An online brand needs a foldable camera quadcopter drone for first-time flyers aged about 14 and up. They fly it outdoors in calm weather, watch its live picture on a phone and carry it in a day bag. It travels by parcel, so it must arrive whole in a small box. Most returns in this trade are for broken propellers, short flights and craft that arrive dead. The buyer must therefore be able to change a propeller at home and swap the battery without tools. A spare battery must charge away from the craft. A blocked propeller must stop by itself.

The maker is a toy and small-appliance firm. It has a tool room, plastics and metal forming, machining, circuit assembly, painting, printing and packing. It buys from the usual motor, battery, fastener, electronics, rubber, optical and textile trades.

| Need | Target or limit |
|---|---|
| Yearly volume | 200,000 |
| Factory cost, complete craft | 15 USD |
| Take-off mass | 100 g |
| Flight on one charge | 10 min |
| Supply | 3.7 V nominal, 14 W in flight |
| Rotor speed | 6,000 rpm at most |
| Folded, propellers off | within 145 × 125 × 60 mm |
| Folded, propellers on | within 190 × 150 × 60 mm |
| Force to fold or unfold, at the rotor | 5 N at most |
| Camera view | level to straight down, set by hand |
| Charging | buyer's micro-USB B lead, 5 V; socket mouth 6.9 × 1.85 mm |
| Drop | 1 m onto grass, any attitude, still flies |

---

**What the brief asks of the structure**

Four loads size the craft.
- **Hover:** a quarter of the weight on each rotor.
- **Hard landing:** I take 10 N on one foot, about nine times the weight.
- **Handling:** a hand pushing an open arm past its stop.
- **Blocked blade:** the motor stalls at the controller's 2 A limit.

**Getting 264 mm of rotors into a 125 mm box**

1. **The arms fold at an elbow.** The rotors stand 145 mm apart across and 133.5 mm fore and aft. With fixed arms and the propellers off, the pods alone would measure 172 × 161 mm, which misses the box.

2. **The elbow sits part-way out, 34.5 mm from the rotor.** A hinge at the body's flank would need an arm of about 55 mm. The front and rear pods of a side would then have to pass each other to fold. With the elbow at 42.5 mm from the centreline and 49.5 mm from the middle, a fold of 120° lays the pods side by side. Their centres are 30 mm apart and each is 27.4 mm wide, so 2.6 mm stays free. The inner arms are moulded with the body's two halves, which saves four joints.

3. **The propellers are one piece, 119 mm across.** Hinged blades would pack smaller, but add eight blades and their pins. I give that up for cost. Parked aslant, the propellers reach 168 mm across the folded craft. For the small box they come off with one screw each.

**Enough lift from cheap motors**

4. **Brushed motors with a gear.** Brushless motors would last longer, but each needs a three-phase driver, and the 15 USD aim rules that out. A brushed 8 × 16 mm motor gives 1.1 mN·m at its rated 2 A. The propeller takes 3.5 mN·m in hover, so direct drive fails.

5. **11 teeth drive 68, module 0.3.** The ratio is 6.18 and the centres are 0.3 × 79 / 2 = 11.85 mm apart.
   - Hover asks 3.5 / 6.18 = 0.57 mN·m of the motor, before gear losses.
   - Full throttle, at an estimated 5,900 rpm, takes 3.5 × (5,900 / 4,700)² = 5.5 mN·m. The drive's peak is 6.
   - The motor then turns at 36,500 rpm; unloaded it reaches 55,000.

   The nylon pinion runs on an acetal gear.

6. **The shaft runs in two bronze bushes** at the ends of a 20.5 mm bore. The journal is 1.46 mm in a 1.5 mm bore. Thrust pulls the gear's hub against the lower bush.

7. **One 0.7 Ah cell.** It holds 2.6 Wh, and 10 minutes at 14 W takes 2.3 Wh. A cell of twice the size would add about 15 g and cut the thrust reserve from about 1.5 to 1.35 times the weight.

**An elbow that stays open in flight and shuts by hand**

8. **A steel leaf clicks into notches in the neck.** It presses with 7.2 N when seated and 12 N between notches. I expect 72 mN·m to fold and 96 to open, which is 2.1 and 2.8 N at the rotor. A 1.2 mm slot along the 6 mm leaf takes a fifth off its force. Without the slot, high friction could bring the rotor force to 5.1 N, just over the limit. The rotor's drag tries to fold the arm with only 6 mN·m. A screw lock would hold harder, but needs a tool or a loose knob.

9. **The open arm stops in two places.** A 1.5 mm lug on the neck meets a shoulder beside the post, and the neck's flank meets a block. The neck turns on a 4.1 mm post. Under 10 N at the foot I estimate 21 MPa round the post, still to be tested.

10. **The motor leads wrap the eye under the neck.** Folding takes up 3.35 mm × 2.09 rad = 7 mm of lead, which a loop in the body supplies. The whole path is open from below, so leads go in with their plugs on.

**A body that can be tested open**

11. **Three shells: bottom, main body with its deck, and cover.** Two shells would enclose the board before its plugs could be reached. Here the main circuit board lies on the deck, and the craft runs with the cover off. Six screws from below close it.

12. **The battery slides in at the tail, under the deck.** A bevelled edge lets it enter one way only, and a leaf latch holds it. Two 4.8 × 0.5 mm blades carry up to 8.3 A into clips rated at 15 A. The charger and its micro-USB socket go in the pack, so a spare can charge alone.

13. **The camera tilts on two 3 mm trunnions.** An O-ring on each is squeezed about 0.1 mm against a cheek and holds the angle. Ribs stop it at level and straight down.

14. **The controller reads each motor's current.** It holds a motor to 2 A, and stops all four if one stays blocked. It must also land the craft while a tenth of the charge is left, so the cell doesn't run empty in the air; that function isn't in the model yet.

**Making it**

- **ABS, injection moulded:** shells, arms, camera halves, battery case, lid and latch, nose trim. At 200,000 craft a year, and 800,000 arms, moulds pay. Walls are mostly 0.9 to 1.25 mm and the pods' outer walls have 2° of draft. One pair of arm tools serves all four corners. The trim is sprayed silver.
- **Other mouldings:** polypropylene propellers, which bend before they break; acetal gear and propeller seat; nylon pinion; clear polycarbonate lamp lenses.
- **Metal:** rotor shafts headed from 420 stainless wire, knurled, hardened and ground; detent leaves stamped from 420 and hardened; brass contacts stamped and gilded over nickel.
- **Circuit boards:** etched FR4, 0.8 mm thick. **Foam:** die-cut.
- **Bought:** motors, bushes, cell, thermistor, camera and Wi-Fi modules, lamps, O-rings, plugs, battery clips, electronic components, and 29 tapping screws of one size, 1.4 × 5 mm.

**Putting it together**

1. Press bushes and motor into each arm top. Push the geared shaft up, press on the propeller seat and screw on the pod's cover.
2. Tape the Wi-Fi module into the bottom shell, set in the camera and latch its cable.
3. Lay the main body on its back. Add pods, detent leaves, leads and lamps, then the bottom shell and eight screws in the arms.
4. Turn it over, screw down the board, plug in and test.
5. Fit the cover, propellers and battery.

For service, a propeller takes one screw and a pod's cover two. A motor change also means taking off the cover and the belly, because its leads run through the arm and up to the board, and pulling off the propeller seat, because the large gear lies under the motor.

**Check against the brief**

| Target | Verdict |
|---|---|
| 200,000 a year | Not shown: moulding and stamping suit it, but mould cavities, cycle times and assembly hours have to be worked out |
| 15 USD | Not costed: parts, moulding and assembly must be priced before release; brushed motors, one-piece propellers, one pair of arm tools and one screw size serve it |
| 100 g | Missed: 44 + 4 × 8.7 + 4 × 2.8 + 1.7 + 23 = about 115 g, estimated. Motors make up 4 × 3.4 = 14 g of the pods' 35 g. The other 21 g and the body's 44 g must shrink by 15 g, nearly a quarter, through thinner walls and wider openings; how much each piece can give has to be worked out, and it may cost drop strength |
| 10 min | Missed: 0.7 Ah / 4 A = 10.5 min to an empty cell, so no reserve. Landing with a tenth of the charge left would end the flight after 9.5 min; at 100 g and 12 W that becomes 0.9 × 2.6 Wh / 12 W = 11.7 min |
| 3.7 V, 14 W | Voltage met; power missed slightly, 4 A × 3.7 V = 14.8 W; at 100 g about 14.8 × (100 / 115)^1.5 = 12 W |
| 6,000 rpm | To be tested: 5,900 calculated on a full cell |
| Folded, propellers off | Met: 127 × 112 × 50 mm |
| Folded, propellers on | Met: 168 × 133 × 54 mm |
| 5 N to fold or unfold | To be tested: 2.8 N expected; high friction could bring it to 4.1 N |
| Camera view | Met: 0 to 90° |
| Micro-USB B | To be tested: the pack's nose has a notch for the socket's mouth, 9.1 mm wide at its top, but the socket itself is still to be drawn |
| 1 m drop | To be tested |
| Arrives whole by parcel | Open: the box has to be designed, then dropped with a craft inside |
| Live picture on a phone | To be tested: a 720p camera feeds a 2.4 GHz Wi-Fi module |
| Blocked propeller stops | To be tested |
| Buyer changes propeller and battery; spare charges alone | Changes met: one screw, a fingertip latch. Charging to be tested: the charger is in the pack, but its socket is still to be drawn |

Weak spots, of which I accept all but the third:
- Full thrust is 4 × 44 = 176 g, about 1.5 times the weight. It falls to about 1.3 times at 3.7 V, so this is a craft for calm air.
- Charging at 0.3 A takes over two hours.
- A 10 N push past the open stop may dent the lug's corner. This one I can't leave so: the lug needs a broader face against its shoulder.
- The smallest packing needs the propellers off.

**What comes next**

The model that follows still has the heavy shells and arms. They and the open tests hold up its release.
1. Redraw the shells and arms, with a broader stop lug, and draw the charging socket. Weigh a moulded set and drop it.
2. Time flights at the new weight, down to the early landing.
3. Bend trial leaves and gauge the elbows with them.

design.py (build123d, millimetres) builds the pieces and their assembly, and ends with product, the parts list, where each made piece names the folder of its shop programs. Its other words: bodies: what moves as one, the first standing still; joins: how the copies of a body hold; joints: a tree, each at 0 in the pose drawn; after: joints that move first; holds_by: the pair that keeps a setting, or hand, or load; flexible: thin and springy; stops: copies that meet at the end of a range; couples: gears, screws, belts and cables; cables: drawn only; order: each copy with the way it comes from, and how far; show: about six seconds of the product at work; comes_out: pulls right out; bends: pressed aside as the other moves; limbs: a latch, tab or flap that bends as part of its piece; yearly: how many are made in a year; spec: the ratings, loads, sizes and flows of such a product; drives: what moves each axis; tools: tool points with their payload; balances: it walks, flies, swims or balances; tolerances: datums, sizes and fits that matter, by piece. Part 1 of 3:

FILE: design.py
"""S60 folding camera quadcopter. x to the right, y toward the nose, z up.

Body and arm pieces have z = 0 on the seam between the body's upper and lower halves.
The inner arms are moulded with the body's two halves, and the outer arms fold at the elbows.
Arm features and pieces have their origin on the elbow axis, with x pointing out along the arm.
"""
from functools import cache
from math import acos, asin, atan2, cos, degrees, exp, hypot, pi, radians, sin, tan, tanh

from build123d import *


# ---------------------------------------------------------------- general
WALL, STOUT_WALL = 0.9, 1.0
DRAFT = 2.0                 # outer walls
SHUT_OFF = 3.2              # edges of openings, where steel shuts on steel
RIB_DRAFT = 0.6             # ribs, bosses and cores
RIB, STOUT_RIB = 0.9, 1.25
CORNER_R, ROOT_R = 0.5, 0.3     # inside corners between walls, and roots of ribs and posts behind a face that shows
PLAY = 0.15                 # between moulded faces that move
GLUE_GAP = 0.08             # round pegs that are cemented in
SEAM_Z = 20.5               # the main seam over the table

# Cross-head tapping screw 1.4 x 5, the only kind in the craft
SCREW_D, SCREW_L, HEAD_D, HEAD_H = 1.4, 5.0, 2.65, 1.15
PILOT_D, PILOT_DEPTH = 1.1, 5.7        # the depth counts from under the head
CLEAR_D, WELL_D, WELL_OD, BOSS_D = 1.7, 3.1, 4.9, 3.0

# ---------------------------------------------------------------- axes
ELBOW_X, ELBOW_Y = 42.5, 49.5
ARM_ANGLE = 30.0                        # open arms, from the cross axis
OUTER_L = 34.5                          # elbow to rotor
ELBOW_FOLD = 120.0                      # toward the waist, where the pods lie side by side, 112 across without the propellers
CAMERA_Y, CAMERA_TILT = 50.0, 90.0
# name, side, end, heading of the propeller as it stands
CORNERS = [("front right", 1, 1, 76), ("rear left", -1, -1, 93), ("front left", -1, 1, 95), ("rear right", 1, -1, 87)]

# ---------------------------------------------------------------- body; outlines are (x, y, corner radius), right half, tail first
COVER_PLAN = [(0, -67.3, 120), (19, -66.1, 2.2), (26.3, -55, 4), (27.2, -15.7, 3), (21.6, -8.7, 2), (19.9, 1.8, 1), (26.5, 18, 10), (23, 57.3, 6.5), (0, 61, 100)]
BODY_PLAN = [(0, -67.5, 120), (19.2, -66.3, 2.4), (26.5, -55, 4), (27.4, -15.7, 3), (23.3, -10, 2), (23.9, 7, 8), (26.7, 18.5, 10), (23.2, 57.5, 6.7), (0, 61.2, 100)]
CHINE_PLAN = [(0, -64.1, 120), (18.6, -63, 2.4), (26.1, -53.5, 4), (27.1, -15.7, 3), (23, -10, 2), (23.6, 7, 8), (26.4, 18.5, 10), (22.8, 56.5, 6.7), (0, 60.1, 100)]
KEEL_PLAN = [(0, -61.8, 120), (15.8, -61.2, 1.7), (18, -52, 4), (18.4, -15.7, 3), (17, -10, 2), (17.2, 7, 8), (18.4, 18.5, 10), (16.5, 51.5, 4), (0, 54, 70)]
CHINE_Z, KEEL_Z, KEEL_T = -8.0, -13.7, 1.1
FLOOR_Z = KEEL_Z + KEEL_T
DECK_Z = 6.3                            # underside of the main body's deck
DECK_TOP = DECK_Z + STOUT_WALL
CROWN_Z, CROWN_Y, CROWN_ACROSS, CROWN_ALONG = 19.5, -8.0, 95.0, 380.0
COVER_BEVEL = 0.8
TRIM_EDGE = [(19.6, 1.2, 0), (17.1, 21, 0), (19.4, 26, 5), (16.6, 50.3, 4), (0, 52.6, 75)]     # the trim's inner edge
TRIM_T, TRIM_SEAT, TRIM_MARGIN = 1.0, 1.15, 0.4
TRIM_PEGS = [(21.6, 18), (-21.6, 18), (20.2, 46), (-20.2, 46), (0, 55)]
TRIM_PEG_D, TRIM_PEG_L = 1.6, 3.0
SPINE_EDGE, FACET_ANGLE = [(17.1, 21), (13.2, 50)], 9.0
BUTTON_Y, BUTTON_R, BUTTON_NECK, BUTTON_ROOT, SLIT = 9.3, 5.4, 2.8, 17.4, 0.8
BODY_SCREWS = [(s * x, y) for x, y in [(18.5, -55.5), (20, -17.5), (14, 40.5)] for s in (1, -1)]
SPARS, SPAR_T = (-50.0, -28.4, 28.4), 1.1       # ribs across the body, from arm to arm
HOLD_DOWN_X, HOLD_DOWNS = 12.5, [(-66.2, -58), (-31.4, -25.4)]     # rails over the battery: y0, y1
WELL_X = 10.8                           # half the deck's opening under the main board
LEAD_WINDOW = (17.5, 22, 31.5, 43)      # passes a motor's plug
DECK_WINDOWS = [  # x0, x1, y0, y1
    (-11, 11, -64, -51.5), (-15.5, 15.5, -48.5, -32), (-WELL_X, WELL_X, -22.5, 20), (-15.5, 15.5, 30, 37), (-8, 8, 30, 54.5),
    *[(s * x0, s * x1, y0, y1) for x0, x1, y0, y1 in [(12.5, 24, -27, -21.5), (12.5, 17, -17, -3), (13.5, 17, 3, 11), (15, 21.5, 13, 26), (11.5, 20, 45, 53)] for s in (1, -1)],
    *[(side * LEAD_WINDOW[0], side * LEAD_WINDOW[1], end * LEAD_WINDOW[2], end * LEAD_WINDOW[3]) for _, side, end, _ in CORNERS]]
VENTS, VENT = [(s * x, 27.5) for x in (6.5, 9, 11.5, 14) for s in (1, -1)], (17.0, 1.3)
BAY_WINDOWS, BAY_WINDOW = [(0, -38.5), (0, -2.5)], (21.0, 33.5)
RECESS_X, RECESS_Y = 9.4, 43.0          # camera recess
LAMP_X, LAMP_Y, LAMP_TOE = 15.0, 58.8, 9.1
LENS_D, LENS_FLANGE_D, LENS_FLANGE_Y, LENS_L = 5.3, 6.6, -1.35, 5.6

# ---------------------------------------------------------------- inner arm, folding toward -y
INNER_PLAN = [(6.6, -4.4, 0), (6.6, 4.4, 0), (3, 7.4, 1.5), (-30, 11.1, 0), (-30, -11.1, 0), (3, -7.4, 1.5)]
INNER_H, INNER_LOW, ARM_FLOOR, ROOF_ANGLE, ARM_BEVEL = 6.0, -7.0, 1.2, 6.0, 0.8
ELBOW_CAP_D, ELBOW_CAP_H, ELBOW_POST_D, ELBOW_DRAFT, ELBOW_SEAT_Z = 4.6, 0.9, 4.1, 1.0, -6.3
TIE_X, TIE_Y, TIE_SEAT_Z = -13.5, -4.4, -2.15       # screw that ties the halves together
INNER_RIB_X = -7.5                      # rib that locates them
OPEN_STOP = [(-0.6, 5.55, 0), (6, 5.55, 0), (3.1, 8, 0), (-0.6, 8, 0)]      # block on which the opened neck's flank stops
STOP_ANGLE, STOP_APEX = 55.0, (0.75, 0)     # face of the shoulder that ties it to the post; the neck's lug stops there too
DIMPLE_X, DIMPLE_D, DIMPLE_DEPTH = -13.3, 1.0, 0.25     # on the rear arms' ridges and the motor towers

# ---------------------------------------------------------------- outer arm
NECK_R, NECK_TOP, NECK_BOTTOM, NECK_WALL = 5.2, 2.7, -5.2, 1.2
KNUCKLE_X, KNUCKLE_Z, EYE_D = 3.2, -2.2, 5.9        # the neck is solid round the post, and the leads wrap the eye beneath
LUG_INNER_R, LUG_H, LUG_LEAD_IN = 3.0, 1.5, 0.3     # stop lug on top of the knuckle
CHEEK_END = 0.4                         # the side walls run at full depth to here
TONGUE_X, TONGUE_Z = 7.4, NECK_BOTTOM - 0.1         # the pod's cover ends short of the elbow, so it comes off alone
POD_X, POD_HALF, POD_R = 17.0, 8.5, 13.7
POD_TOP, POD_SEAM, POD_BOTTOM = 5.5, -1.5, -10.8
COVE_X, COVE_Y, COVE_R, COVE_DEPTH, COVE_SLOPE = 35.2, 6.4, 4.2, 1.0, 25.0      # open to the rim on both flanks
POD_SCREWS, POD_SEAT_Z = [(22.3, 7.1), (22.3, -7.1)], -3.4
FOOT_D, FOOT_TIP_D = 9.0, 7.0
POD_VENT_D, POD_VENT_R, POD_VENTS = 4.6, 8.4, (-120, -80, -40, 0, 40, 80, 120)      # under gear and motor; they cool the motor and let grit out
MOTOR_D, MOTOR_L, MOTOR_Z, MOTOR_SHAFT_D, MOTOR_SHAFT_L = 8.0, 16.0, -1.9, 1.0, 4.5     # 816 coreless motor
MOTOR_TOWER_D, MOTOR_TOWER_TOP = 10.4, 16.0
LEAD_X, LEAD_D, SIGNAL_D = 17.9, 0.8, 0.6       # the motor's leads, AWG 28, run down inboard of it
TOWER_D, TOWER_TOP = 5.4, 19.0
BUSH_BORE, BUSH_D, BUSH_L, BUSH_FLANGE_D, BUSH_FLANGE = 1.5, 3.0, 2.5, 4.0, 0.5

# ---------------------------------------------------------------- detents
# The leaf presses with 7.2 N in a notch and 12 N between them. The elbow folds at 72 mN m and opens at 96, 2.8 N at the rotor; the rotor's drag tries to fold it with 6.
LEAF_T, LEAF_W, LEAF_Z, LEAF_BEND_R = 0.4, 6.0, 0.9, 0.6
LEAF_SLOT = (-9.5, 6.5, 1.2)            # x0, x1 and width; it takes a fifth off the leaf's force
LEAF_REACH, LEAF_BACK, LEAF_HOOK = 9.0, 10.6, 2.2       # from the rib on which it rocks to the nose and to the tail, and the tail's hook
LEAF_MIDDLE, LEAF_ARCH, LEAF_FLANK, LEAF_TIP = 0.8, 2.0, 0.45, 0.7      # the flat past the rib, the slope beyond it, the straights of the nose
LEAF_PRELOAD, LEAF_LEAD_IN = 0.72, 1.7  # the nose's deflection when seated; the ramp that brings the tail there as the leaf is pushed in
NOSE_R, RAMP, NOSE_SINK = LEAF_BEND_R + LEAF_T, 55.0, 0.5
NOTCH_SLOPE = 30.0                      # flatter than the nose's flanks, so the leaf rides out of a notch either way and never wedges
PAST_CENTRE = 0.2                       # the nose rests this far up that slope, and so keeps the open arm on its stop
NOTCH_DEPTH = NOSE_SINK + PAST_CENTRE * tan(radians(NOTCH_SLOPE))
NOSE_AT = 180 - ELBOW_FOLD / 2          # seen from the elbow; two notches then serve both hands

# ---------------------------------------------------------------- drive
# Hover: 4700 rpm and 3.5 mN m at each rotor. Full throttle, with 0.05 ohm in the pack and 0.1 in each motor's lines:
# on a charged cell 5900 rpm and 44 g a rotor, 1.55 times the weight; at 3.7 V 5350 rpm and 1.3 times.
MODULE, PINION_TEETH, WHEEL_TEETH, SHIFT = 0.3, 11, 68, 0.35
ADDENDUM, DEDENDUM = 0.95, 1.5          # in modules
PINION_THINNING, WHEEL_THINNING = 0.04, 0.09        # together the backlash; the centres may close by 0.15
RATIO = WHEEL_TEETH / PINION_TEETH
MOTOR_X = OUTER_L - MODULE * (PINION_TEETH + WHEEL_TEETH) / 2
CENTRE = ELBOW = [(0, 0)]
TIE, MOTOR_AT, ROTOR = [(TIE_X, TIE_Y)], [(MOTOR_X, 0)], [(OUTER_L, 0)]
PINION_Z, PINION_W = MOTOR_Z - MOTOR_SHAFT_L, 3.8
END_PLAY = 0.4                          # of the rotor shaft; the propeller seat is pressed on against a shim
WHEEL_HUB_L, WHEEL_W, WHEEL_RIM_Z = 4.4, 2.0, 0.8
WHEEL_Z = POD_SEAM - BUSH_FLANGE - END_PLAY / 2 - WHEEL_HUB_L
WHEEL_RIM_R, WHEEL_HUB_R, WHEEL_WEB = 8.8, 1.8, 0.85
JOURNAL_D, KNURL_D, TIP_D, TIP_L, SHAFT_HEAD_D, SHAFT_HEAD_H = 1.46, 1.6, 1.3, 4.5, 2.6, 0.7
SEAT_Z, SEAT_D, SEAT_COLLAR_D, SEAT_FLATS = TOWER_TOP + BUSH_FLANGE + END_PLAY / 2, 4.4, 5.0, 3.4
PRESS, KNURL_PRESS = 0.05, 0.08         # on the diameter: motor shaft in nylon, knurls in acetal

# ---------------------------------------------------------------- propeller, z = 0 on top of the hub
HUB_Z, HUB_D, HUB_L, HUB_RECESS_D, HUB_RECESS, HUB_FLOOR = 32.5, 6.6, 9.5, 4.0, 2.0, 1.0
BLADE_PLAN = [(4, -5.4, 5), (18.3, -13.4, 3), (59.5, -4.2, 4), (59.5, 5.1, 3.5)]
# radius, height, slope across the blade, camber, thickness, line of the greatest thickness
BLADE = [(0, 0, 0.38, 0.014, 1.5, 0), (18, -0.5, 0.35, 0.014, 1.15, -1.5), (34, -0.75, 0.32, 0.016, 1.0, -0.7), (50, -1, 0.29, 0.02, 0.9, 0.3), (74, -1.35, 0.23, 0.02, 0.8, 0.5)]
BLADE_EDGE = 0.8
SEAT_L, SEAT_COLLAR = HUB_Z - HUB_RECESS - HUB_FLOOR - SEAT_Z, HUB_Z - HUB_L - SEAT_Z - 0.2

# ---------------------------------------------------------------- camera
CAMERA_R, CAMERA_HALF, SNOUT_R, SNOUT_L, TRUNNION_D = 6.0, 8.55, 4.3, 8.8, 3.0
SENSOR, SENSOR_Y, BARREL_D, BARREL_Y, RIBBON_W = 8.0, (-2.6, 1.0), 6.4, 7.8, 6.0
CAMERA_PEG_X, CAMERA_PEG_D = 6.4, 1.4

# ---------------------------------------------------------------- battery and boards
CASE_HALF, CASE_FRONT, CASE_REAR, CASE_RAKE = 13.8, 16.0, -61.2, 4.4
CASE_BOTTOM, CASE_TOP = FLOOR_Z + 0.1, -0.2
CASE_SEAM, CASE_FLOOR = CASE_TOP - STOUT_WALL, CASE_BOTTOM + WALL
CASE_KEY, CASE_LEAD_IN, CASE_TRAVEL = 2.6, 0.8, 85.0    # one long edge is bevelled, so the pack enters one way only
BAY_END = CASE_FRONT + 0.1
RAILS, RAIL_H, RAIL_FLARE = [(-66, -50), (-32, -22), (5, BAY_END + STOUT_RIB)], 3.4, 1.0      # beside the pack: y0, y1; each is splayed at its rear end
CELL, CELL_SEAL, CELL_Y, TAPE_T = (25.0, 40.0, 8.0), 1.5, -24.7, 1.0    # 802540 pouch with its folded top seal
CELL_Z = CASE_FLOOR + TAPE_T
CELL_BAY, BULKHEAD_TOP = (-45.8, -2.1), -3.0        # between two padded bulkheads; it takes cells to 42.5 long
THERMISTOR, THERMISTOR_AT, THERMISTOR_PADS = (3.6, 8.0, 0.5), (1.5, -16.0), {1: (2.5, 0.7), -1: (0.5, 0.7)}
CHARGE_LAMP_AT, CHARGE_LAMP_D = (10.0, 5.6), 1.8
LATCH_W, LATCH_T, LATCH_ROOT, LATCH_FRONT, LATCH_CATCH = 10.0, 1.2, -49.5, -46.5, -59.6
BARB_W, BARB_H, LATCH_MARGIN, LATCH_LIFT, LATCH_SWING = 6.0, 0.7, 0.4, 1.35, 6.0
LATCH_PEGS, LATCH_PEG_D = [(2.8, -47.8), (-2.8, -47.8)], 1.6
GRIP_PLAN, RIDGE_H = [(6.5, -65.4, 0.6), (8.6, -62.7, 0.3)], 2.6
BOARD_T = 0.8
PACK_BOARD, PACK_BOARD_Y, PACK_BOARD_Z = (25.0, 16.0), 6.9, -4.75       # z: its back, which faces the lid
MAIN_BOARD, MAIN_BOARD_Y, MAIN_BOARD_Z = (32.0, 51.0), 0.5, 9.0
BOARD_SCREWS = [(13, 0), (-13, 0), (0, 23)]
BOARD_RESTS = [(13.2, -20), (-13.2, -20), (4, -24), (-4, -24), (10, 23), (-12.2, 23)]     # under the sockets
BOARD_TOP = MAIN_BOARD_Z + BOARD_T
CONTACT_X, CONTACT_Y, CONTACT_T, CONTACT_W = 8.5, 8.0, 0.5, 4.8         # flat tab 4.8 x 0.5, DIN 46244
CONTACT_PINS, CONTACT_PIN_W, CONTACT_PIN_L, CONTACT_HOLE = (-9.0, -5.6), 1.0, 1.6, 1.3
CONTACT_TIP, CONTACT_KNEE, CONTACT_BAND = -4.0, 1.4, 3.6
GUIDE_Z, GUIDE_HALF, GUIDE_PLAY = (CASE_TOP + PLAY, CASE_TOP + PLAY + STOUT_WALL), 2.0, 0.3        # slotted shelf that steadies each contact just over the pack
CLIP, CLIP_Y, CLIP_T, CLIP_BITE = (3.0, 6.0, 3.4), 6.5, 0.3, 0.1        # socket for that tab; each jaw is drawn 0.1 into it
MOTOR_SOCKETS = {"rear left": (-3.9, -21.8), "front left": (-11.7, -21.8), "rear right": (3.9, -21.8), "front right": (11.7, -21.8)}
LAMP_SOCKET, VIDEO_SOCKET = (10.0, 22.8), (-12.2, 22.8)
PLUG_PITCH, PLUG_Y, PLUG_Z, SOCKET_Y, SOCKET_H = 1.2, (-2.0, 1.5), (0.3, 1.55), (-2.5, 2.0), 1.4      # Molex Pico-EZmate
PLUG_GRIP = 0.02            # its friction lock, a side
CELL_PADS = {1: (9.8, 1.0), -1: (-9.8, 1.0)}
BAROMETER, BAROMETER_AT = (2.5, 2.0, 0.95), (7.5, 3.5)
ANTENNA_AT, ANTENNA_L = (-6.8, 23.0), 31.0
SWITCH, SWITCH_H, SWITCH_TRAVEL, BUTTON_GAP = (3.9, 2.9, 1.5), 2.0, 0.2, 0.3
VIDEO_BOARD, VIDEO_Y = (24.0, 19.0), 27.4
TAPE, FOAM, FOAM_R = (8.0, 18.0), (6.0, 6.0, 3.0), 1.0
FOAM_Z, FOAM_POST_D = BOARD_TOP + 0.1, 5.4          # the barometer's foam hangs on a post of the cover, bare face down


# ================================================================ sketches and features
def lean(height, angle=DRAFT):
    return abs(height) * tan(radians(angle))


def polar(r, angle, x=0.0, y=0.0):
    return x + r * cos(radians(angle)), y + r * sin(radians(angle))


def both_sides(half):
    """The whole outline from its right half."""
    return [*half, *[(-x, y, r) for x, y, r in reversed(half) if x]]


def oblong(x0, x1, y0, y1, r=0.0):
    (x0, x1), (y0, y1) = sorted((x0, x1)), sorted((y0, y1))
    return [(x0, y0, r), (x1, y0, r), (x1, y1, r), (x0, y1, r)]


def placed(corners, place):
    return [(*tuple((place * Pos(x, y)).position)[:2], r) for x, y, r in corners]


def sketch(corners, z=0.0, inset=0.0):
    """A face at height z through corners (x, y, radius), drawn in by inset."""
    if sum(a[0] * b[1] - a[1] * b[0] for a, b in zip(corners, [*corners[1:], corners[0]])) < 0:
        corners = corners[::-1]
    points, bends, edges = [Vector(x, y, z) for x, y, _ in corners], [], []
    for k, (point, (_, _, r)) in enumerate(zip(points, corners)):
        a, b = (point - points[k - 1]).normalized(), (points[(k + 1) % len(points)] - point).normalized()
        turn = atan2(a.cross(b).Z, a.dot(b))
        point = point + Vector(-a.Y - b.Y, a.X + b.X) * (inset / (1 + a.dot(b)))
        r = r and max(r - inset if turn > 0 else r + inset, 0.2)
        run = r * tan(abs(turn) / 2)
        bends.append((point - a * run, point + (b - a).normalized() * (r / cos(turn / 2) - r), point + b * run))
    for (start, middle, end), following in zip(bends, [*bends[1:], bends[0]]):
        if (end - start).length > 1e-6:
            edges.append(Edge.make_three_point_arc(start, middle, end))
        if (following[0] - end).length > 1e-6:
            edges.append(Edge.make_line(end, following[0]))
    return Face(Wire(edges))


def stepped(corners, *levels, mode=Mode.ADD):
    """One outline lofted through levels (z, inset): a drafted wall with its bevels."""
    return loft([sketch(corners, z, inset) for z, inset in levels], ruled=True, mode=mode)


def pad(corners, z0, z1, draft=RIB_DRAFT, inset=0.0, mode=Mode.ADD):
    """An outline drawn from z0 to z1, narrowing toward z1."""
    if not draft:
        return extrude(sketch(corners, z0, inset), z1 - z0, dir=(0, 0, 1), mode=mode)
    return stepped(corners, (z0, inset), (z1, inset + lean(z1 - z0, draft)), mode=mode)


def rib(corners, root, tip, mode=Mode.ADD):
    """A drafted rib that has its outline's size at the tip."""
    return pad(corners, root, tip, inset=-lean(tip - root, RIB_DRAFT), mode=mode)


def turned(profile, at=((0, 0),), mode=Mode.ADD):
    """A profile of (radius, z) revolved about an upright axis, at each of the places (x, y)."""
    with Locations(*at):
        add(Solid.revolve(Face(Wire.make_polygon([(r, 0, z) for r, z in profile])), 360, Axis.Z), mode=mode)


def boss(at, d, root, tip, draft=RIB_DRAFT, mode=Mode.ADD):
    """Round bosses of diameter d at their tips."""
    turned([(0, root), (d / 2 + lean(tip - root, draft), root), (d / 2, tip), (0, tip)], at, mode)


def hole(at, d, mouth, bottom, draft=0.0):
    """Cored holes of diameter d at their bottoms."""
    boss(at, d, mouth, bottom, draft, Mode.SUBTRACT)


def screw_well(at, mouth, seat, mode=Mode.SUBTRACT):
    """Wells for screw heads, each with the hole for the shank."""
    well, shank, top = WELL_D / 2, CLEAR_D / 2, seat + WALL + 0.1
    turned([(0, mouth), (well + lean(seat - mouth, RIB_DRAFT), mouth), (well, seat), (shank, seat), (shank, top), (0, top)], at, mode)


def rod(start, way, d, length, mode=Mode.ADD):
    """A round of diameter d from start along way."""
    return extrude(Face(Wire.make_circle(d / 2, Plane(start, z_dir=way))), length, dir=way, mode=mode)


def at_corners(feature, mode=Mode.ADD):
    """A feature of the front right inner arm, and its mirror images in the body's other three corners."""
    right = Pos(ELBOW_X, ELBOW_Y) * Rot(0, 0, ARM_ANGLE) * feature
    for front in (right, right.mirror(Plane.YZ)):
        add([front, front.mirror(Plane.XZ)], mode=mode)


def dimple(at, z):
    """A small dish in a face at height z."""
    hole(at, DIMPLE_D / 2, z + 0.2, z - DIMPLE_DEPTH, 45)


def corners_of(room, hollow=False):
    """The edges at which a room's faces turn outward by over 30 degrees: the inside corners of the piece round it. With hollow, those at which they turn inward."""
    normals = {}
    for face in room.faces():
        for edge in face.edges():
            normals.setdefault(edge, []).append(face.normal_at(edge @ 0.5))
    return ShapeList(edge for edge, (a, *b) in normals.items() if b and a.get_angle(b[0]) > 30 and (a.cross(b[0]).dot(edge % 0.5) > 0) != hollow)


def round_room(room, mouth, radius=CORNER_R):
    """Rounds the corners that are still sharp in a room, but for the rim of its mouth at that height."""
    fillet(corners_of(room.part).filter_by(lambda edge: abs(edge.center().Z - mouth) > 0.01), radius)


def round_roots(room, posts, radius=ROOT_R):
    """Stands posts or ribs in a room that opens at z = 0, and rounds their roots."""
    add(posts, mode=Mode.SUBTRACT)
    fillet(corners_of(room.part).filter_by(lambda edge: posts.distance_to(edge @ 0.5) < 0.01 and abs(edge.center().Z) > 0.01), radius)


def mirrored(part):
    with BuildPart() as other_hand:
        add(part)
        mirror(about=Plane.XZ, mode=Mode.REPLACE)
    return other_hand.part


def gear_sketch(teeth, shift, thinning, z):
    """Involute teeth of 20 degrees, the first on +x. Inside the base circle the flanks run on radially, down to a shallow root."""
    pitch, angle = MODULE * teeth / 2, radians(20)
    base, tip, root = pitch * cos(angle), pitch + MODULE * (ADDENDUM + shift), pitch - MODULE * (DEDENDUM - shift)
    thick = MODULE * (pi / 2 + 2 * shift * tan(angle)) - thinning
    involute = lambda a: tan(a) - a
    half = lambda r: degrees(thick / (2 * pitch) + involute(angle) - involute(acos(min(base / r, 1))))
    foot = root + 0.03
    start = max(base, foot)
    flank, edges = [start, (start + tip) / 2, tip], []
    for k in range(teeth):
        at = lambda r, side, tooth=k: (*polar(r, tooth * 360 / teeth + side * half(r)), z)
        edges += [Edge.make_three_point_arc(*[at(r, -1) for r in flank]), Edge.make_line(at(tip, -1), at(tip, 1)),
                  Edge.make_three_point_arc(*[at(r, 1) for r in flank[::-1]]),
                  Edge.make_three_point_arc(at(foot, 1), (*polar(root, (k + 0.5) * 360 / teeth), z), at(foot, -1, k + 1))]
        edges += [Edge.make_line(at(foot, side), at(start, side)) for side in (1, -1) if start > foot]
    return Face(Wire(edges))


# ================================================================ inner arm, which the body's halves carry in each corner
def roof(drop):
    """Cuts what stands over the inner arm's two roof faces."""
    for side in (1, -1):
        split(bisect_by=Plane((0, 0, INNER_H - drop), z_dir=(0, side * sin(radians(ROOF_ANGLE)), cos(radians(ROOF_ANGLE)))), keep=Keep.BOTTOM)


@cache
def inner_skin(upper, wall=0.0):
    """The solid outer body of the inner arm's upper or lower half; with wall, the room inside it."""
    plan = [(x, y, 2 if wall and x > 0 else r) for x, y, r in INNER_PLAN]
    with BuildPart() as skin:
        if upper:
            pad(plan, 0, INNER_H + 1, DRAFT, wall)
            roof(wall)
            eaves = skin.faces().filter_by(lambda f: abs(f.normal_at().Z) < 0.5).edges().filter_by(lambda e: e.bounding_box().min.Z > 1)
            if wall:
                fillet(eaves, CORNER_R)
            else:
                chamfer(eaves, ARM_BEVEL)
        elif wall:
            stepped(plan, (0, wall), (INNER_LOW + wall * ARM_FLOOR / WALL, lean(INNER_LOW) + wall))
            fillet(skin.faces().sort_by(Axis.Z)[0].edges(), CORNER_R)
        else:
            flank, bevel = lean(INNER_LOW), ARM_BEVEL - 0.25
            stepped(plan, (0, 0), (INNER_LOW + bevel, flank), (INNER_LOW, flank + bevel))
    return skin.part


@cache
def neck_slot(upper):
    """What the neck sweeps in the inner arm; the folded neck stops on its edge."""
    shut = placed([(16, -NECK_R, 0), (6, -NECK_R, 0)], Rot(0, 0, -ELBOW_FOLD))
    slot = [(12, NECK_R + 1.2, 0), (4.6, NECK_R + 1.2, 0), (4.6, NECK_R + 0.1, 0), (3, NECK_R + 0.1, 0), (3, -3, 0), shut[1], shut[0], (12, shut[0][1], 0)]
    with BuildPart() as sweep:
        pad(slot, *((-0.5, NECK_TOP + PLAY) if upper else (0.5, TONGUE_Z - PLAY)), SHUT_OFF, -0.27 if upper else -0.33)
    return sweep.part


def leaf_line():
    """The detent leaf's middle line from the rib on which it rocks, as (straight, bend) pairs toward the nose and the tail, and its height over the nose."""
    r, arch, ramp = LEAF_BEND_R + LEAF_T / 2, radians(LEAF_ARCH), radians(RAMP)
    span = (LEAF_REACH - LEAF_MIDDLE - 2 * r * sin(ramp) - LEAF_FLANK * cos(ramp)) / cos(arch)
    height = LEAF_T / 2 + 2 * r * (1 - cos(ramp)) + LEAF_FLANK * sin(ramp) + span * sin(arch)
    return [(LEAF_MIDDLE, -LEAF_ARCH), (span, LEAF_ARCH - RAMP), (LEAF_FLANK, 2 * RAMP)], [(LEAF_BACK, -90)], height


def leaf_place(hand=1):
    """Where the leaf rocks: x points to its nose, y away from the elbow. For the other hand it is turned over."""
    return Rot(90 - 90 * hand, 0, 0) * Rot(0, 0, NOSE_AT - 90) * Pos(-LEAF_REACH, NECK_R - NOSE_SINK + leaf_line()[2], hand * LEAF_Z)


def leaf_rib(*levels):
    """A rib beside the leaf, lofted through levels (z, outline in the leaf's frame)."""
    return loft([sketch(placed(corners, leaf_place()), z) for z, corners in levels], ruled=True)


def inner_half_width(x):
    (x0, y0, _), (x1, y1, _) = INNER_PLAN[2:4]
    return y0 + (y1 - y0) * (x - x0) / (x1 - x0)


def upper_arm_room():
    """The room in the upper half, round the two posts and the rib on which the leaf rocks."""
    fulcrum = lambda y, half: [(-half, y, 0), (half, y, 0), (2.2 + half, 9, 0), (2.2 - half, 9, 0)]
    with BuildPart() as posts:
        boss(ELBOW, ELBOW_POST_D + 1.3, INNER_H, NECK_TOP + PLAY, ELBOW_DRAFT)
        boss(TIE, BOSS_D, INNER_H - 1, TIE_SEAT_Z + WALL, ELBOW_DRAFT)
        leaf_rib((0, fulcrum(LEAF_T / 2 + 0.03, 0.5)), (DECK_Z + 0.1, fulcrum(LEAF_T / 2 - 0.04, 0.57)))
    with BuildPart() as room:
        add(inner_skin(True, WALL))
        round_roots(room, posts.part)
    return room.part


def upper_arm_ribs():
    """The open stop with its shoulder, and the ribs that hold the leaf's tail and keep the leaf down."""
    face, hook, top = LEAF_T / 2, -LEAF_BACK - LEAF_BEND_R, DECK_Z + 0.1
    tail = lambda y, grow: [(hook - grow, -6, 0), (hook + 1.3 + grow, -6, 0), (hook + 1.3 + grow, y, 0), (hook - grow, y, LEAF_BEND_R + 0.05)]
    back_stop = lambda gap, grow: oblong(hook - 3.4 - grow, hook - LEAF_T - gap, -1.8 - grow, -0.9 + grow)
    shoulder = [*[(OPEN_STOP[0][0], y, 0) for y in (7, 2)], *[(*polar(r, STOP_ANGLE, *STOP_APEX), 0) for r in (1.6, 6.6)]]
    with BuildPart() as ribs:
        rib(OPEN_STOP, INNER_H, 0)
        rib(shoulder, INNER_H, NECK_TOP + PLAY)
        leaf_rib((0, tail(-face - LEAF_LEAD_IN, -0.05)), (2.2, tail(-face - 0.01, -0.02)), (top, tail(-face + 0.04, 0.03)))     # the tail climbs this one last, and hooks behind it
        leaf_rib((0, back_stop(1.0, 0)), (1.5, back_stop(PLAY, 0.02)), (top, back_stop(PLAY - 0.06, 0.08)))
        rib(placed(oblong(hook + 0.5, LEAF_REACH - 3, -0.6, 0.6), leaf_place()), top, LEAF_Z + LEAF_W / 2 + PLAY)
    return ribs.part


def upper_arm_posts():
    """The elbow's post with its round cap, the face of the open stop, the tie screw's post, and the lead-in of the leaf's rib."""
    with BuildPart() as posts:
        boss(ELBOW, ELBOW_CAP_D, INNER_H - 0.6, INNER_H + ELBOW_CAP_H, 3)
        fillet(posts.edges().sort_by(Axis.Z)[-1], 0.85)
        r, tip = ELBOW_POST_D / 2, NECK_BOTTOM - PLAY
        turned([(0, tip), (r - 0.3, tip), (r, tip + 0.3), (r + lean(NECK_TOP - tip, ELBOW_DRAFT), NECK_TOP + PLAY), (0, NECK_TOP + PLAY)])
        rib(oblong(2.2, 4.6, NECK_R - 0.05, NECK_R + 0.6), NECK_TOP + 2 * PLAY, 0)      # it leans as the neck's flank does
        boss(TIE, BOSS_D, 0, TIE_SEAT_Z + WALL, ELBOW_DRAFT)
        leaf_rib((0, [(-0.5, LEAF_T / 2 + 0.03, 0), (0.5, LEAF_T / 2 + 0.03, 0), (1.2, 3, 0), (0.2, 3, 0)]), (-1.4, [(-0.2, 1.2, 0), (0.7, 1.2, 0), (1.1, 2.8, 0), (0.2, 2.8, 0)]))
    return posts.part


def upper_arm_pilots():
    """They taper, and have the pilot's size half way along the thread."""
    with BuildPart() as pilots:
        boss(ELBOW, PILOT_D - 0.1, NECK_BOTTOM - 1, ELBOW_SEAT_Z + PILOT_DEPTH + 2, RIB_DRAFT)
        boss(TIE, PILOT_D - 0.05, TIE_SEAT_Z, TIE_SEAT_Z + PILOT_DEPTH, RIB_DRAFT)
    return pilots.part


def lower_arm_room():
    """The room in the lower half, round what stands there."""
    with BuildPart() as posts:
        boss(TIE, WELL_OD, INNER_LOW, TIE_SEAT_Z + WALL)
        rib(placed(oblong(-8.5, -2, -1.1, 0.3), leaf_place()), INNER_LOW, LEAF_Z - LEAF_W / 2 - PLAY)      # keeps the leaf in
    with BuildPart() as room:
        add(inner_skin(False, WALL))
        round_roots(room, posts.part)
        rib([(3.1, OPEN_STOP[0][1], 0), *OPEN_STOP[1:3]], INNER_LOW, 0, Mode.SUBTRACT)        # backs the open stop when that is overloaded
    return room.part


def lower_arm_posts():
    """The floor under the knuckle, the rim round the elbow screw's head, and the rib that locates the upper half."""
    edge = inner_half_width(INNER_RIB_X) - WALL
    with BuildPart() as posts:
        boss(ELBOW, 2 * NECK_R, INNER_LOW + 0.5, NECK_BOTTOM - PLAY)
        boss(ELBOW, WELL_OD, INNER_LOW + 0.5, ELBOW_SEAT_Z - HEAD_H - 0.1)
        rib(oblong(INNER_RIB_X - 0.5, INNER_RIB_X + 0.5, edge - 1.2, edge + 0.2), INNER_LOW + 0.7, 0)
        pad(oblong(INNER_RIB_X - 0.5, INNER_RIB_X + 0.5, edge - 1.2, edge - 0.2), 0, 1.2, 0)
    return posts.part


def lower_arm_wells():
    with BuildPart() as wells:
        screw_well(ELBOW, INNER_LOW - 1, ELBOW_SEAT_Z, Mode.ADD)
        screw_well(TIE, INNER_LOW - 1, TIE_SEAT_Z, Mode.ADD)
    return wells.part


def make_detent_spring():
    """A steel leaf that rocks on a rib: its nose clicks into the neck, and its tail hooks behind a second rib."""
    nose, tail, _ = leaf_line()
    with BuildPart() as spring:
        with BuildSketch():
            with BuildLine():
                for side, runs, last in ((1, nose, LEAF_TIP), (-1, tail, LEAF_HOOK)):
                    end, heading = Vector(0, 0), Vector(side, 0)
                    for length, angle in runs:
                        straight = Line(end, end + heading * length)
                        bend = JernArc(straight @ 1, heading, LEAF_BEND_R + LEAF_T / 2, side * angle)
                        end, heading = bend @ 1, bend % 1
                    Line(end, end + heading * last)
            trace(line_width=LEAF_T)
        extrude(amount=LEAF_W / 2, both=True)
        x0, x1, width = LEAF_SLOT
        with BuildSketch(Plane.XZ):
            with Locations(((x0 + x1) / 2, 0)):
                SlotOverall(x1 - x0, width)
        extrude(amount=1, both=True, mode=Mode.SUBTRACT)
    return spring.part


# ================================================================ body
def crown_height(x, y):
    return CROWN_Z - x ** 2 / (2 * CROWN_ACROSS) - (y - CROWN_Y) ** 2 / (2 * CROWN_ALONG)


def crown(drop=0.0):
    """All that lies under the cover's doubly curved crown, lowered by drop."""
    x, y = 36, 80
    sag_x, sag_y = CROWN_Z - crown_height(x, CROWN_Y), CROWN_Z - crown_height(0, CROWN_Y + y)
    net = [[(i * x, CROWN_Y + j * y, CROWN_Z - 1.04 * drop + (1 - 2 * abs(i)) * sag_x + (1 - 2 * abs(j)) * sag_y) for j in (-1, 0, 1)] for i in (-1, 0, 1)]
    return Solid.extrude(Face.make_bezier_surface(net), (0, 0, -40))


def top_edges(builder):
    return builder.faces().sort_by(Axis.Z)[-1].edges()


def trim_field():
    """All of the nose outside the trim's inner edge."""
    edge = TRIM_EDGE[0]
    return both_sides([(0, *TRIM_EDGE[-1][1:]), *TRIM_EDGE[-2::-1], (32, edge[1] - 2, 0), (32, 66, 0)])


@cache
def cover_skin(wall=0.0):
    """The top cover's solid outer body; with wall, the room inside it."""
    with BuildPart() as skin:
        pad(both_sides(COVER_PLAN), DECK_TOP - bool(wall), CROWN_Z + 1, 1.2, wall)
        add(crown(wall), mode=Mode.INTERSECT)
        chamfer(top_edges(skin), COVER_BEVEL - wall / 2)
        with BuildPart(mode=Mode.SUBTRACT):     # seat of the trim
            pad(trim_field(), DECK_TOP, CROWN_Z + 1, 0, -wall - 1.5 * bool(wall))
            add(crown(wall + TRIM_SEAT), mode=Mode.SUBTRACT)
    return skin.part


def make_top_cover():
    with BuildPart() as cover:
        add(cover_skin())
        with BuildPart(mode=Mode.SUBTRACT) as room:
            add(cover_skin(WALL))
            round_room(room, DECK_TOP - 1)
            boss(BODY_SCREWS[:4], BOSS_D, CROWN_Z, DECK_TOP, mode=Mode.SUBTRACT)
            boss([(0, BUTTON_Y)], 1.8, CROWN_Z, BOARD_TOP + SWITCH_H + BUTTON_GAP, mode=Mode.SUBTRACT)     # the button's stem
            post, tip = FOAM_POST_D / 2, FOAM_Z + FOAM[2]       # carries the barometer's foam
            turned([(post - WALL, tip), (post, tip), (post + 0.08, CROWN_Z), (post - WALL - 0.08, CROWN_Z)], [BAROMETER_AT], Mode.SUBTRACT)
            round_room(room, DECK_TOP - 1, ROOT_R)
            boss(BODY_SCREWS[4:], BOSS_D, CROWN_Z, DECK_TOP, mode=Mode.SUBTRACT)       # the front pair runs into the step under the trim
        hole(BODY_SCREWS, PILOT_D, DECK_TOP - 1, DECK_Z - WALL + PILOT_DEPTH)
        hole(TRIM_PEGS, TRIM_PEG_D + 2 * PLAY, CROWN_Z, DECK_TOP)
        for side in (1, -1):    # facets between the spine and the trim
            a, b = [Vector(side * x, y, crown_height(x, y) + 0.15) for x, y in SPINE_EDGE]
            with BuildPart(mode=Mode.SUBTRACT):
                pad([(a.X, a.Y, 0), (side * 21, a.Y + 4, 0), (side * 21, 54, 0), (side * 11, 54, 0)], DECK_TOP + 4, CROWN_Z + 1, 0)
                add(crown().rotate(Axis(a, b - a), side * FACET_ANGLE), mode=Mode.SUBTRACT)
        # Power button: a tongue freed by a keyhole slit, with the moulded power sign
        with BuildSketch(Plane.XY.offset(CROWN_Z - 3)) as slit:
            for grow, mode in ((SLIT / 2, Mode.ADD), (-SLIT / 2, Mode.SUBTRACT)):
                with Locations((0, BUTTON_Y)):
                    Circle(BUTTON_R + grow, mode=mode)
                    Rectangle(2 * (BUTTON_NECK + grow), BUTTON_ROOT - BUTTON_Y, align=(Align.CENTER, Align.MIN), mode=mode)
            with Locations((BUTTON_NECK, BUTTON_ROOT), (-BUTTON_NECK, BUTTON_ROOT)):
                Circle(0.6)
        extrude(slit.sketch, 4, mode=Mode.SUBTRACT)
        with BuildPart(mode=Mode.SUBTRACT):
            with BuildSketch(Plane.XY.offset(CROWN_Z - 3)):
                with Locations((0, BUTTON_Y)):
                    Circle(3.3)
                    Circle(2.5, mode=Mode.SUBTRACT)
                    Rectangle(2.6, 4, align=(Align.CENTER, Align.MIN), mode=Mode.SUBTRACT)
                with Locations((0, BUTTON_Y + 1.8)):
                    SlotOverall(5, 0.8, rotation=90)
            extrude(amount=4)
            add(crown(0.2), mode=Mode.SUBTRACT)
    return cover.part


def make_nose_trim():
    with BuildPart() as trim:
        pad(both_sides(COVER_PLAN), DECK_TOP, CROWN_Z + 1, 0, TRIM_MARGIN)
        add(crown(TRIM_SEAT - TRIM_T), mode=Mode.INTERSECT)
        chamfer(top_edges(trim), 0.45)
        pad(trim_field(), DECK_TOP - 1, CROWN_Z + 1, 0, 0.1, Mode.INTERSECT)
        with BuildPart(mode=Mode.SUBTRACT):
            add(crown(TRIM_SEAT))
            for x, y in TRIM_PEGS:
                tip = crown_height(x, y) - TRIM_PEG_L
                turned([(0, tip), (TRIM_PEG_D / 2 - 0.3, tip), (TRIM_PEG_D / 2, tip + 0.3), (TRIM_PEG_D / 2, CROWN_Z), (0, CROWN_Z)], [(x, y)], Mode.SUBTRACT)
    return trim.part


def nose_notch(mode=Mode.SUBTRACT):
    pad(oblong(-RECESS_X, RECESS_X, 56, 64), 0, DECK_Z, SHUT_OFF, mode=mode)


def lamp_place(side):
    """On the nose's outer face, y pointing out."""
    return Pos(side * LAMP_X, LAMP_Y) * Rot(0, 0, -side * LAMP_TOE)


def lamp_rib(side):
    back = LENS_FLANGE_Y - WALL - 0.1
    return placed(oblong(-side * 5, side * 4.2, back - STOUT_RIB, back), lamp_place(side))


def seam_bores(mode=Mode.SUBTRACT):
    """Half bores on the seam for the lamp lenses and the camera's trunnions."""
    for side in (1, -1):
        start, ahead = [(lamp_place(side) * Pos(0, y)).position for y in (-LENS_L, 0)]
        rod(start, (ahead - start).normalized(), LENS_D + 0.1, LENS_L + 2, mode)
        rod((side * (RECESS_X - 0.8), CAMERA_Y, 0), (side, 0, 0), TRUNNION_D + PLAY, WALL + 1.6, mode)


def guide_sketch(side, inner, outer, z):
    """Beside a battery contact, from x inner to outer, at height z."""
    reach = CONTACT_W / 2 + GUIDE_PLAY + 1.2 + lean(z - GUIDE_Z[0], SHUT_OFF)
    return sketch(oblong(side * inner, side * outer, CONTACT_Y - reach, CONTACT_Y + reach), z)


def guide_slit(side):
    """Cuts the flared slit for a contact."""
    slit = oblong(side * CONTACT_X - CONTACT_T / 2, side * CONTACT_X + CONTACT_T / 2, CONTACT_Y - CONTACT_W / 2, CONTACT_Y + CONTACT_W / 2)
    stepped(slit, (GUIDE_Z[0], -GUIDE_PLAY / 2), (GUIDE_Z[0] + 0.4, -GUIDE_PLAY / 2), (GUIDE_Z[1], -GUIDE_PLAY / 2 - 0.4), mode=Mode.SUBTRACT)


def contact_guides():
    """Two slotted shelves hang in the deck's opening."""
    for side in (1, -1):
        loft([guide_sketch(side, CONTACT_X - GUIDE_HALF, WELL_X, z) for z in GUIDE_Z], ruled=True)
        loft([guide_sketch(side, inner, inner + WALL, z) for z, inner in ((GUIDE_Z[0], WELL_X - 0.4), (DECK_Z, WELL_X))], ruled=True)
        guide_slit(side)


def spars(mode=Mode.SUBTRACT):
    for y in SPARS:
        rib(oblong(-28, 28, y - SPAR_T / 2, y + SPAR_T / 2), DECK_Z, 0, mode)


def make_main_body():
    plan = both_sides(BODY_PLAN)
    with BuildPart() as body:
        stepped(plan, (0, 0), (DECK_TOP - 0.4, 0.15), (DECK_TOP, 0.55))
        at_corners(inner_skin(True))
        with BuildPart(mode=Mode.SUBTRACT) as room:
            stepped(plan, (0, WALL + 0.02), (DECK_Z, WALL + 0.15))
            spars()
            for side in (1, -1):
                rib(oblong(side * RECESS_X, side * (RECESS_X + WALL), RECESS_Y - WALL, 62), DECK_Z, 0, Mode.SUBTRACT)     # cheek of the camera recess
                for y0, y1 in HOLD_DOWNS:
                    rib(oblong(side * (HOLD_DOWN_X - RIB / 2), side * (HOLD_DOWN_X + RIB / 2), y0, y1), DECK_Z, 0, Mode.SUBTRACT)
            boss(BOARD_SCREWS, BOSS_D, DECK_Z, BOARD_TOP - PILOT_DEPTH - WALL, mode=Mode.SUBTRACT)
            round_room(room, 0)
            with BuildPart():
                at_corners(upper_arm_room())
                pad(oblong(-30, 30, *SPARS[1:]), -1, DECK_Z, 0, mode=Mode.SUBTRACT)
                spars()
            at_corners(upper_arm_ribs(), Mode.SUBTRACT)
            for side in (1, -1):
                rib(lamp_rib(side), DECK_Z, 0, Mode.SUBTRACT)
        for side in (1, -1):    # the rails stand a little proud of the seam, so the pack never meets the tail wall or a spar
            for y0, y1 in HOLD_DOWNS:
                pad(oblong(side * (HOLD_DOWN_X - RIB / 2), side * (HOLD_DOWN_X + RIB / 2), y0, y1), 0, CASE_TOP + PLAY, 0)
        at_corners(neck_slot(True), Mode.SUBTRACT)
        at_corners(upper_arm_posts())
        at_corners(upper_arm_pilots(), Mode.SUBTRACT)
        x, y = polar(DIMPLE_X, ARM_ANGLE, ELBOW_X, ELBOW_Y)
        dimple([(x, -y), (-x, -y)], INNER_H)
        nose_notch()
        rib(oblong(-2.5, 2.5, CAMERA_Y + 6.6, CAMERA_Y + 7.6), DECK_Z, SNOUT_R + 0.02)     # stops the camera when level
        seam_bores()
        with BuildPart():   # lip that locates the top cover
            pad(both_sides(COVER_PLAN), DECK_TOP, DECK_TOP + 0.9, 0, WALL + PLAY)
            pad(both_sides(COVER_PLAN), DECK_TOP, DECK_TOP + 0.9, 0, WALL + PLAY + WALL, Mode.SUBTRACT)
        with BuildPart():
            boss(BOARD_SCREWS, BOSS_D, DECK_TOP, MAIN_BOARD_Z)
            for x, y in BOARD_RESTS:
                rib(oblong(x - 2, x + 2, y - RIB / 2, y + RIB / 2), DECK_TOP, MAIN_BOARD_Z)
        hole(BOARD_SCREWS, PILOT_D, BOARD_TOP, BOARD_TOP - PILOT_DEPTH)
        with BuildPart(mode=Mode.SUBTRACT):
            for window in DECK_WINDOWS:
                pad(oblong(*window, 1.5), DECK_Z, DECK_TOP, 0)
        contact_guides()
        hole(BODY_SCREWS, CLEAR_D + 0.2, DECK_Z, DECK_TOP)
    return body.part


def belly_levels(wall):
    """Outline, height and inset at the seam, the chine and the keel. Inside, the flanks between the arms are a little stouter."""
    flanked = lambda plan: [(x - 0.3 * wall * (x > 20 and -56 < y < 20), y, r) for x, y, r in plan]
    return (flanked(BODY_PLAN), 0, 1.1 * wall), (flanked(CHINE_PLAN), CHINE_Z + 0.6 * wall, 1.05 * wall), (KEEL_PLAN, KEEL_Z + wall * KEEL_T / WALL, 0.7 * wall)


def level_between(a, b, share):
    mix = lambda u, v: u + (v - u) * share
    return [tuple(map(mix, p, q)) for p, q in zip(a[0], b[0])], mix(a[1], b[1]), mix(a[2], b[2])


def belly_loft(*levels, ruled=True, mode=Mode.ADD):
    return loft([sketch(both_sides(plan), z, inset) for plan, z, inset in levels], ruled=ruled, mode=mode)


@cache
def belly_skin(wall=0.0):
    """The bottom shell's solid outer body; with wall, drawn in by that much."""
    return belly_loft(*belly_levels(wall), mode=Mode.PRIVATE)


def belly_room():
    """The room in the bottom shell, rounded at the chine and the keel, round the screw posts, the camera recess and the battery's rails."""
    (seam, chine, keel), rail = belly_levels(WALL), CASE_HALF + PLAY
    above, below = level_between(chine, seam, 0.07), level_between(chine, keel, 0.06)
    with BuildPart() as posts:
        boss(BODY_SCREWS, WELL_OD + 2 * lean(DECK_Z, RIB_DRAFT), KEEL_Z, 0)
    with BuildPart() as recess:
        rib(oblong(-RECESS_X - STOUT_RIB, RECESS_X + STOUT_RIB, RECESS_Y - STOUT_RIB, 66, CORNER_R + STOUT_RIB), KEEL_Z, 0)
    with BuildPart() as rails:
        for side in (1, -1):
            for y0, y1 in RAILS:
                face = [(rail + RAIL_FLARE, y0), (rail, y0 + 3 * RAIL_FLARE), (rail, y1)]
                rib([*[(side * x, y, 0) for x, y in face], *[(side * (x + STOUT_RIB), y, 0) for x, y in face[::-1]]], KEEL_Z, FLOOR_Z + RAIL_H)
        rib(oblong(-rail - 0.5, rail + 0.5, BAY_END, BAY_END + STOUT_RIB), KEEL_Z, FLOOR_Z + RAIL_H)     # end of the bay
        pad(oblong(-20, 20, -70, 20), KEEL_Z, FLOOR_Z, 0)       # the floor on which they stand
        fillet([edge for root in rails.faces().filter_by(Axis.Z).sort_by(SortBy.AREA)[-2].inner_wires() for edge in root.edges()], ROOT_R)
    with BuildPart() as room:
        belly_loft(seam, above)
        belly_loft(above, level_between(chine, level_between(above, below, 0.5), 0.5), below, ruled=False)
        belly_loft(below, keel)
        round_room(room, 0, 0.8)
        round_roots(room, recess.part)
        round_roots(room, posts.part)
        add(rails.part, mode=Mode.SUBTRACT)
    return room.part


def belly_notches(mode=Mode.SUBTRACT):
    """The battery bay's mouth, and the way for the camera's ribbon."""
    pad(oblong(-CASE_HALF - 0.9, CASE_HALF + 0.9, -72, -58), 0.5, FLOOR_Z, SHUT_OFF, mode=mode)
    pad(oblong(-RIBBON_W / 2 - 1, RIBBON_W / 2 + 1, RECESS_Y - 2, RECESS_Y + 4), 0.5, -CAMERA_R - 1, SHUT_OFF, mode=mode)


def camera_recess():
    return oblong(-RECESS_X, RECESS_X, RECESS_Y, 66, CORNER_R)

def make_bottom_shell():
    rail = CASE_HALF + PLAY
    with BuildPart() as shell:
        add(belly_skin())
        at_corners(inner_skin(False))
        with BuildPart(mode=Mode.SUBTRACT):
            at_corners(lower_arm_room())
            pad(oblong(-18, 18, -60, 60), KEEL_Z, 1, 0, mode=Mode.SUBTRACT)
            add(belly_room())
            for side in (1, -1):
                rib(lamp_rib(side), KEEL_Z, 0, Mode.SUBTRACT)
        boss(BODY_SCREWS, WELL_OD, 0, DECK_Z)
        screw_well(BODY_SCREWS, KEEL_Z - 1, DECK_Z - WALL)
        at_corners(neck_slot(False), Mode.SUBTRACT)
        at_corners(lower_arm_posts())
        at_corners(lower_arm_wells(), Mode.SUBTRACT)
        rib(camera_recess(), KEEL_Z - 1, 0.5, Mode.SUBTRACT)
        pad(oblong(-2.5, 2.5, RECESS_Y - 0.7, CAMERA_Y - SNOUT_R - 0.02), -CAMERA_R - 1, -CAMERA_R - 2.2, 0)     # stops the camera looking down
        belly_notches()
        key = [(rail - CASE_KEY + 0.1, FLOOR_Z), (rail + 0.8, FLOOR_Z), (rail + 0.8, FLOOR_Z + CASE_KEY - 0.1), (rail, FLOOR_Z + CASE_KEY - 0.1)]     # keys the battery
        extrude(Face(Wire.make_polygon([(x, KEEL_PLAN[1][1] + 0.7, z) for x, z in key])), 6, dir=(0, 1, 0))
        seam_bores()
        with BuildSketch(Plane.XY.offset(KEEL_Z)):
            with Locations(*VENTS):
                SlotOverall(*VENT, rotation=90)
            with Locations((0, LATCH_CATCH - LATCH_MARGIN)):     # the battery latch drops in here
                Rectangle(BARB_W + 0.8, 2.8 + LATCH_MARGIN, align=(Align.CENTER, Align.MIN))
            with Locations(*BAY_WINDOWS):   # they air the cell
                RectangleRounded(*BAY_WINDOW, 3)
        extrude(amount=KEEL_T, mode=Mode.SUBTRACT)
    return shell.part


def make_lamp_lens():
    """Along z, with z = 0 on the nose's outer face."""
    r, bore, flange = LENS_D / 2, 1.54, LENS_FLANGE_D / 2   # the bore takes a 3 mm LED
    with BuildPart() as lens:
        turned([(0, -1.3), (bore, -1.3), (bore, -LENS_L + 0.3), (bore + 0.2, -LENS_L), (r - 0.04, -LENS_L), (r, LENS_FLANGE_Y - WALL), (flange, LENS_FLANGE_Y - WALL),
                (flange, LENS_FLANGE_Y), (r, LENS_FLANGE_Y), (r - 0.02, 0.7), (0, 0.7)])
        fillet(lens.edges().sort_by(Axis.Z)[-1], 0.8)
    return lens.part


# ================================================================ outer arm
def pod_plan():
    """Straight flanks from the neck, tangent to the round over the large gear."""
    flank = asin(POD_R / hypot(OUTER_L - POD_X, POD_HALF)) - atan2(POD_HALF, OUTER_L - POD_X)
    corner = POD_R * tan(pi / 4 + flank / 2)
    return [(POD_X, -POD_HALF, 0), (OUTER_L + POD_R, -corner, POD_R), (OUTER_L + POD_R, corner, POD_R), (POD_X, POD_HALF, 0)]


def neck_plan(end):
    return [(-NECK_R, -NECK_R, NECK_R), (end, -NECK_R, 0), (end, NECK_R, 0), (-NECK_R, NECK_R, NECK_R)]


def neck_room():
    return oblong(KNUCKLE_X, POD_X + 2, NECK_WALL - NECK_R, NECK_R - NECK_WALL)


def pod_skin(far, wall=0.0, mode=Mode.ADD):
    """The pod's solid body from its seam to the height far; with wall, the room inside it."""
    way, bevel, flank = (1 if far > POD_SEAM else -1), ARM_BEVEL - wall / 2, wall + lean(far - POD_SEAM)
    return stepped(pod_plan(), (POD_SEAM, wall), (far - way * (wall + bevel), flank), (far - way * wall, flank + bevel), mode=mode)


def lead_channel(r=0.0):
    return oblong(LEAD_X - 0.6, MOTOR_X - MOTOR_D / 2 + 1.3, -0.95, 0.95, r)


def channel_cutter(mode=Mode.SUBTRACT):
    rib(lead_channel(), POD_SEAM - 0.5, MOTOR_TOWER_TOP + 0.5, mode)


def lead_groove(mode=Mode.SUBTRACT):
    """Under the knuckle the leads pass between eye and side wall, on the outside of the fold, and leave toward the body."""
    inside = NECK_R - NECK_WALL
    pad(oblong(-7, KNUCKLE_X + 1, -inside, inside), NECK_BOTTOM, KNUCKLE_Z, RIB_DRAFT, mode=mode)
    loft([sketch(oblong(-7, x, -7, 7), z) for x, z in ((CHEEK_END + 1, NECK_BOTTOM), (CHEEK_END, KNUCKLE_Z))], ruled=True, mode=mode)


def neck_notch(mode=Mode.SUBTRACT):
    """The neck's room in the lower half."""
    pad(oblong(-8, POD_X + 2.2, -NECK_R - 0.4, NECK_R + 0.4), POD_SEAM + 0.5, TONGUE_Z, SHUT_OFF, mode=mode)


def coves(wall=0.0):
    """Cuts the two coves in the pod's deck; with wall, what carries them."""
    floor, top = POD_TOP - COVE_DEPTH - wall, POD_TOP + 0.5
    for side in (1, -1):
        outline = oblong(COVE_X - COVE_R, COVE_X + COVE_R, side * COVE_Y, side * 2 * POD_R, COVE_R - 0.1)
        stepped(outline, (floor, -0.65 * wall), (top, -0.65 * wall - lean(top - floor, COVE_SLOPE)), mode=Mode.SUBTRACT)


def notch(angle):
    """The outline of a detent notch in the knuckle."""
    apex = polar(NECK_R - NOTCH_DEPTH - NOSE_R * (1 / cos(radians(NOTCH_SLOPE)) - 1), angle)
    return [(*apex, NOSE_R - 0.2), (*polar(2.4, angle - 90 + NOTCH_SLOPE, *apex), 0), (*polar(2.4, angle + 90 - NOTCH_SLOPE, *apex), 0)]


def stop_lug():
    """An arc round the post, hidden under the inner arm's roof. Its ends are alike, so it serves both hands."""
    top, taper = NECK_TOP + LUG_H, lean(LUG_H)
    sector = [(*STOP_APEX, 0), *[(*polar(2 * NECK_R, hand * STOP_ANGLE, *STOP_APEX), 0) for hand in (-1, 1)]]
    with BuildPart() as lug:
        turned([(LUG_INNER_R, NECK_TOP), (NECK_R, NECK_TOP), (NECK_R - taper, top), (LUG_INNER_R + taper, top)])
        stepped(sector, (NECK_TOP, 0), (top - LUG_LEAD_IN, lean(LUG_H - LUG_LEAD_IN, RIB_DRAFT)), (top, LUG_LEAD_IN), mode=Mode.INTERSECT)
    return lug.part


def gusset(profile, angle):
    """A drafted web on the pod, through the rotor's axis: profile is (distance from the axis, z)."""
    place = Pos(OUTER_L, 0) * Rot(0, 0, angle)
    flanks = [place * Face(Wire.make_polygon([(r, s * (RIB / 2 + lean(TOWER_TOP - z, RIB_DRAFT)), z) for r, z in profile])) for s in (1, -1)]
    return loft(flanks, ruled=True)
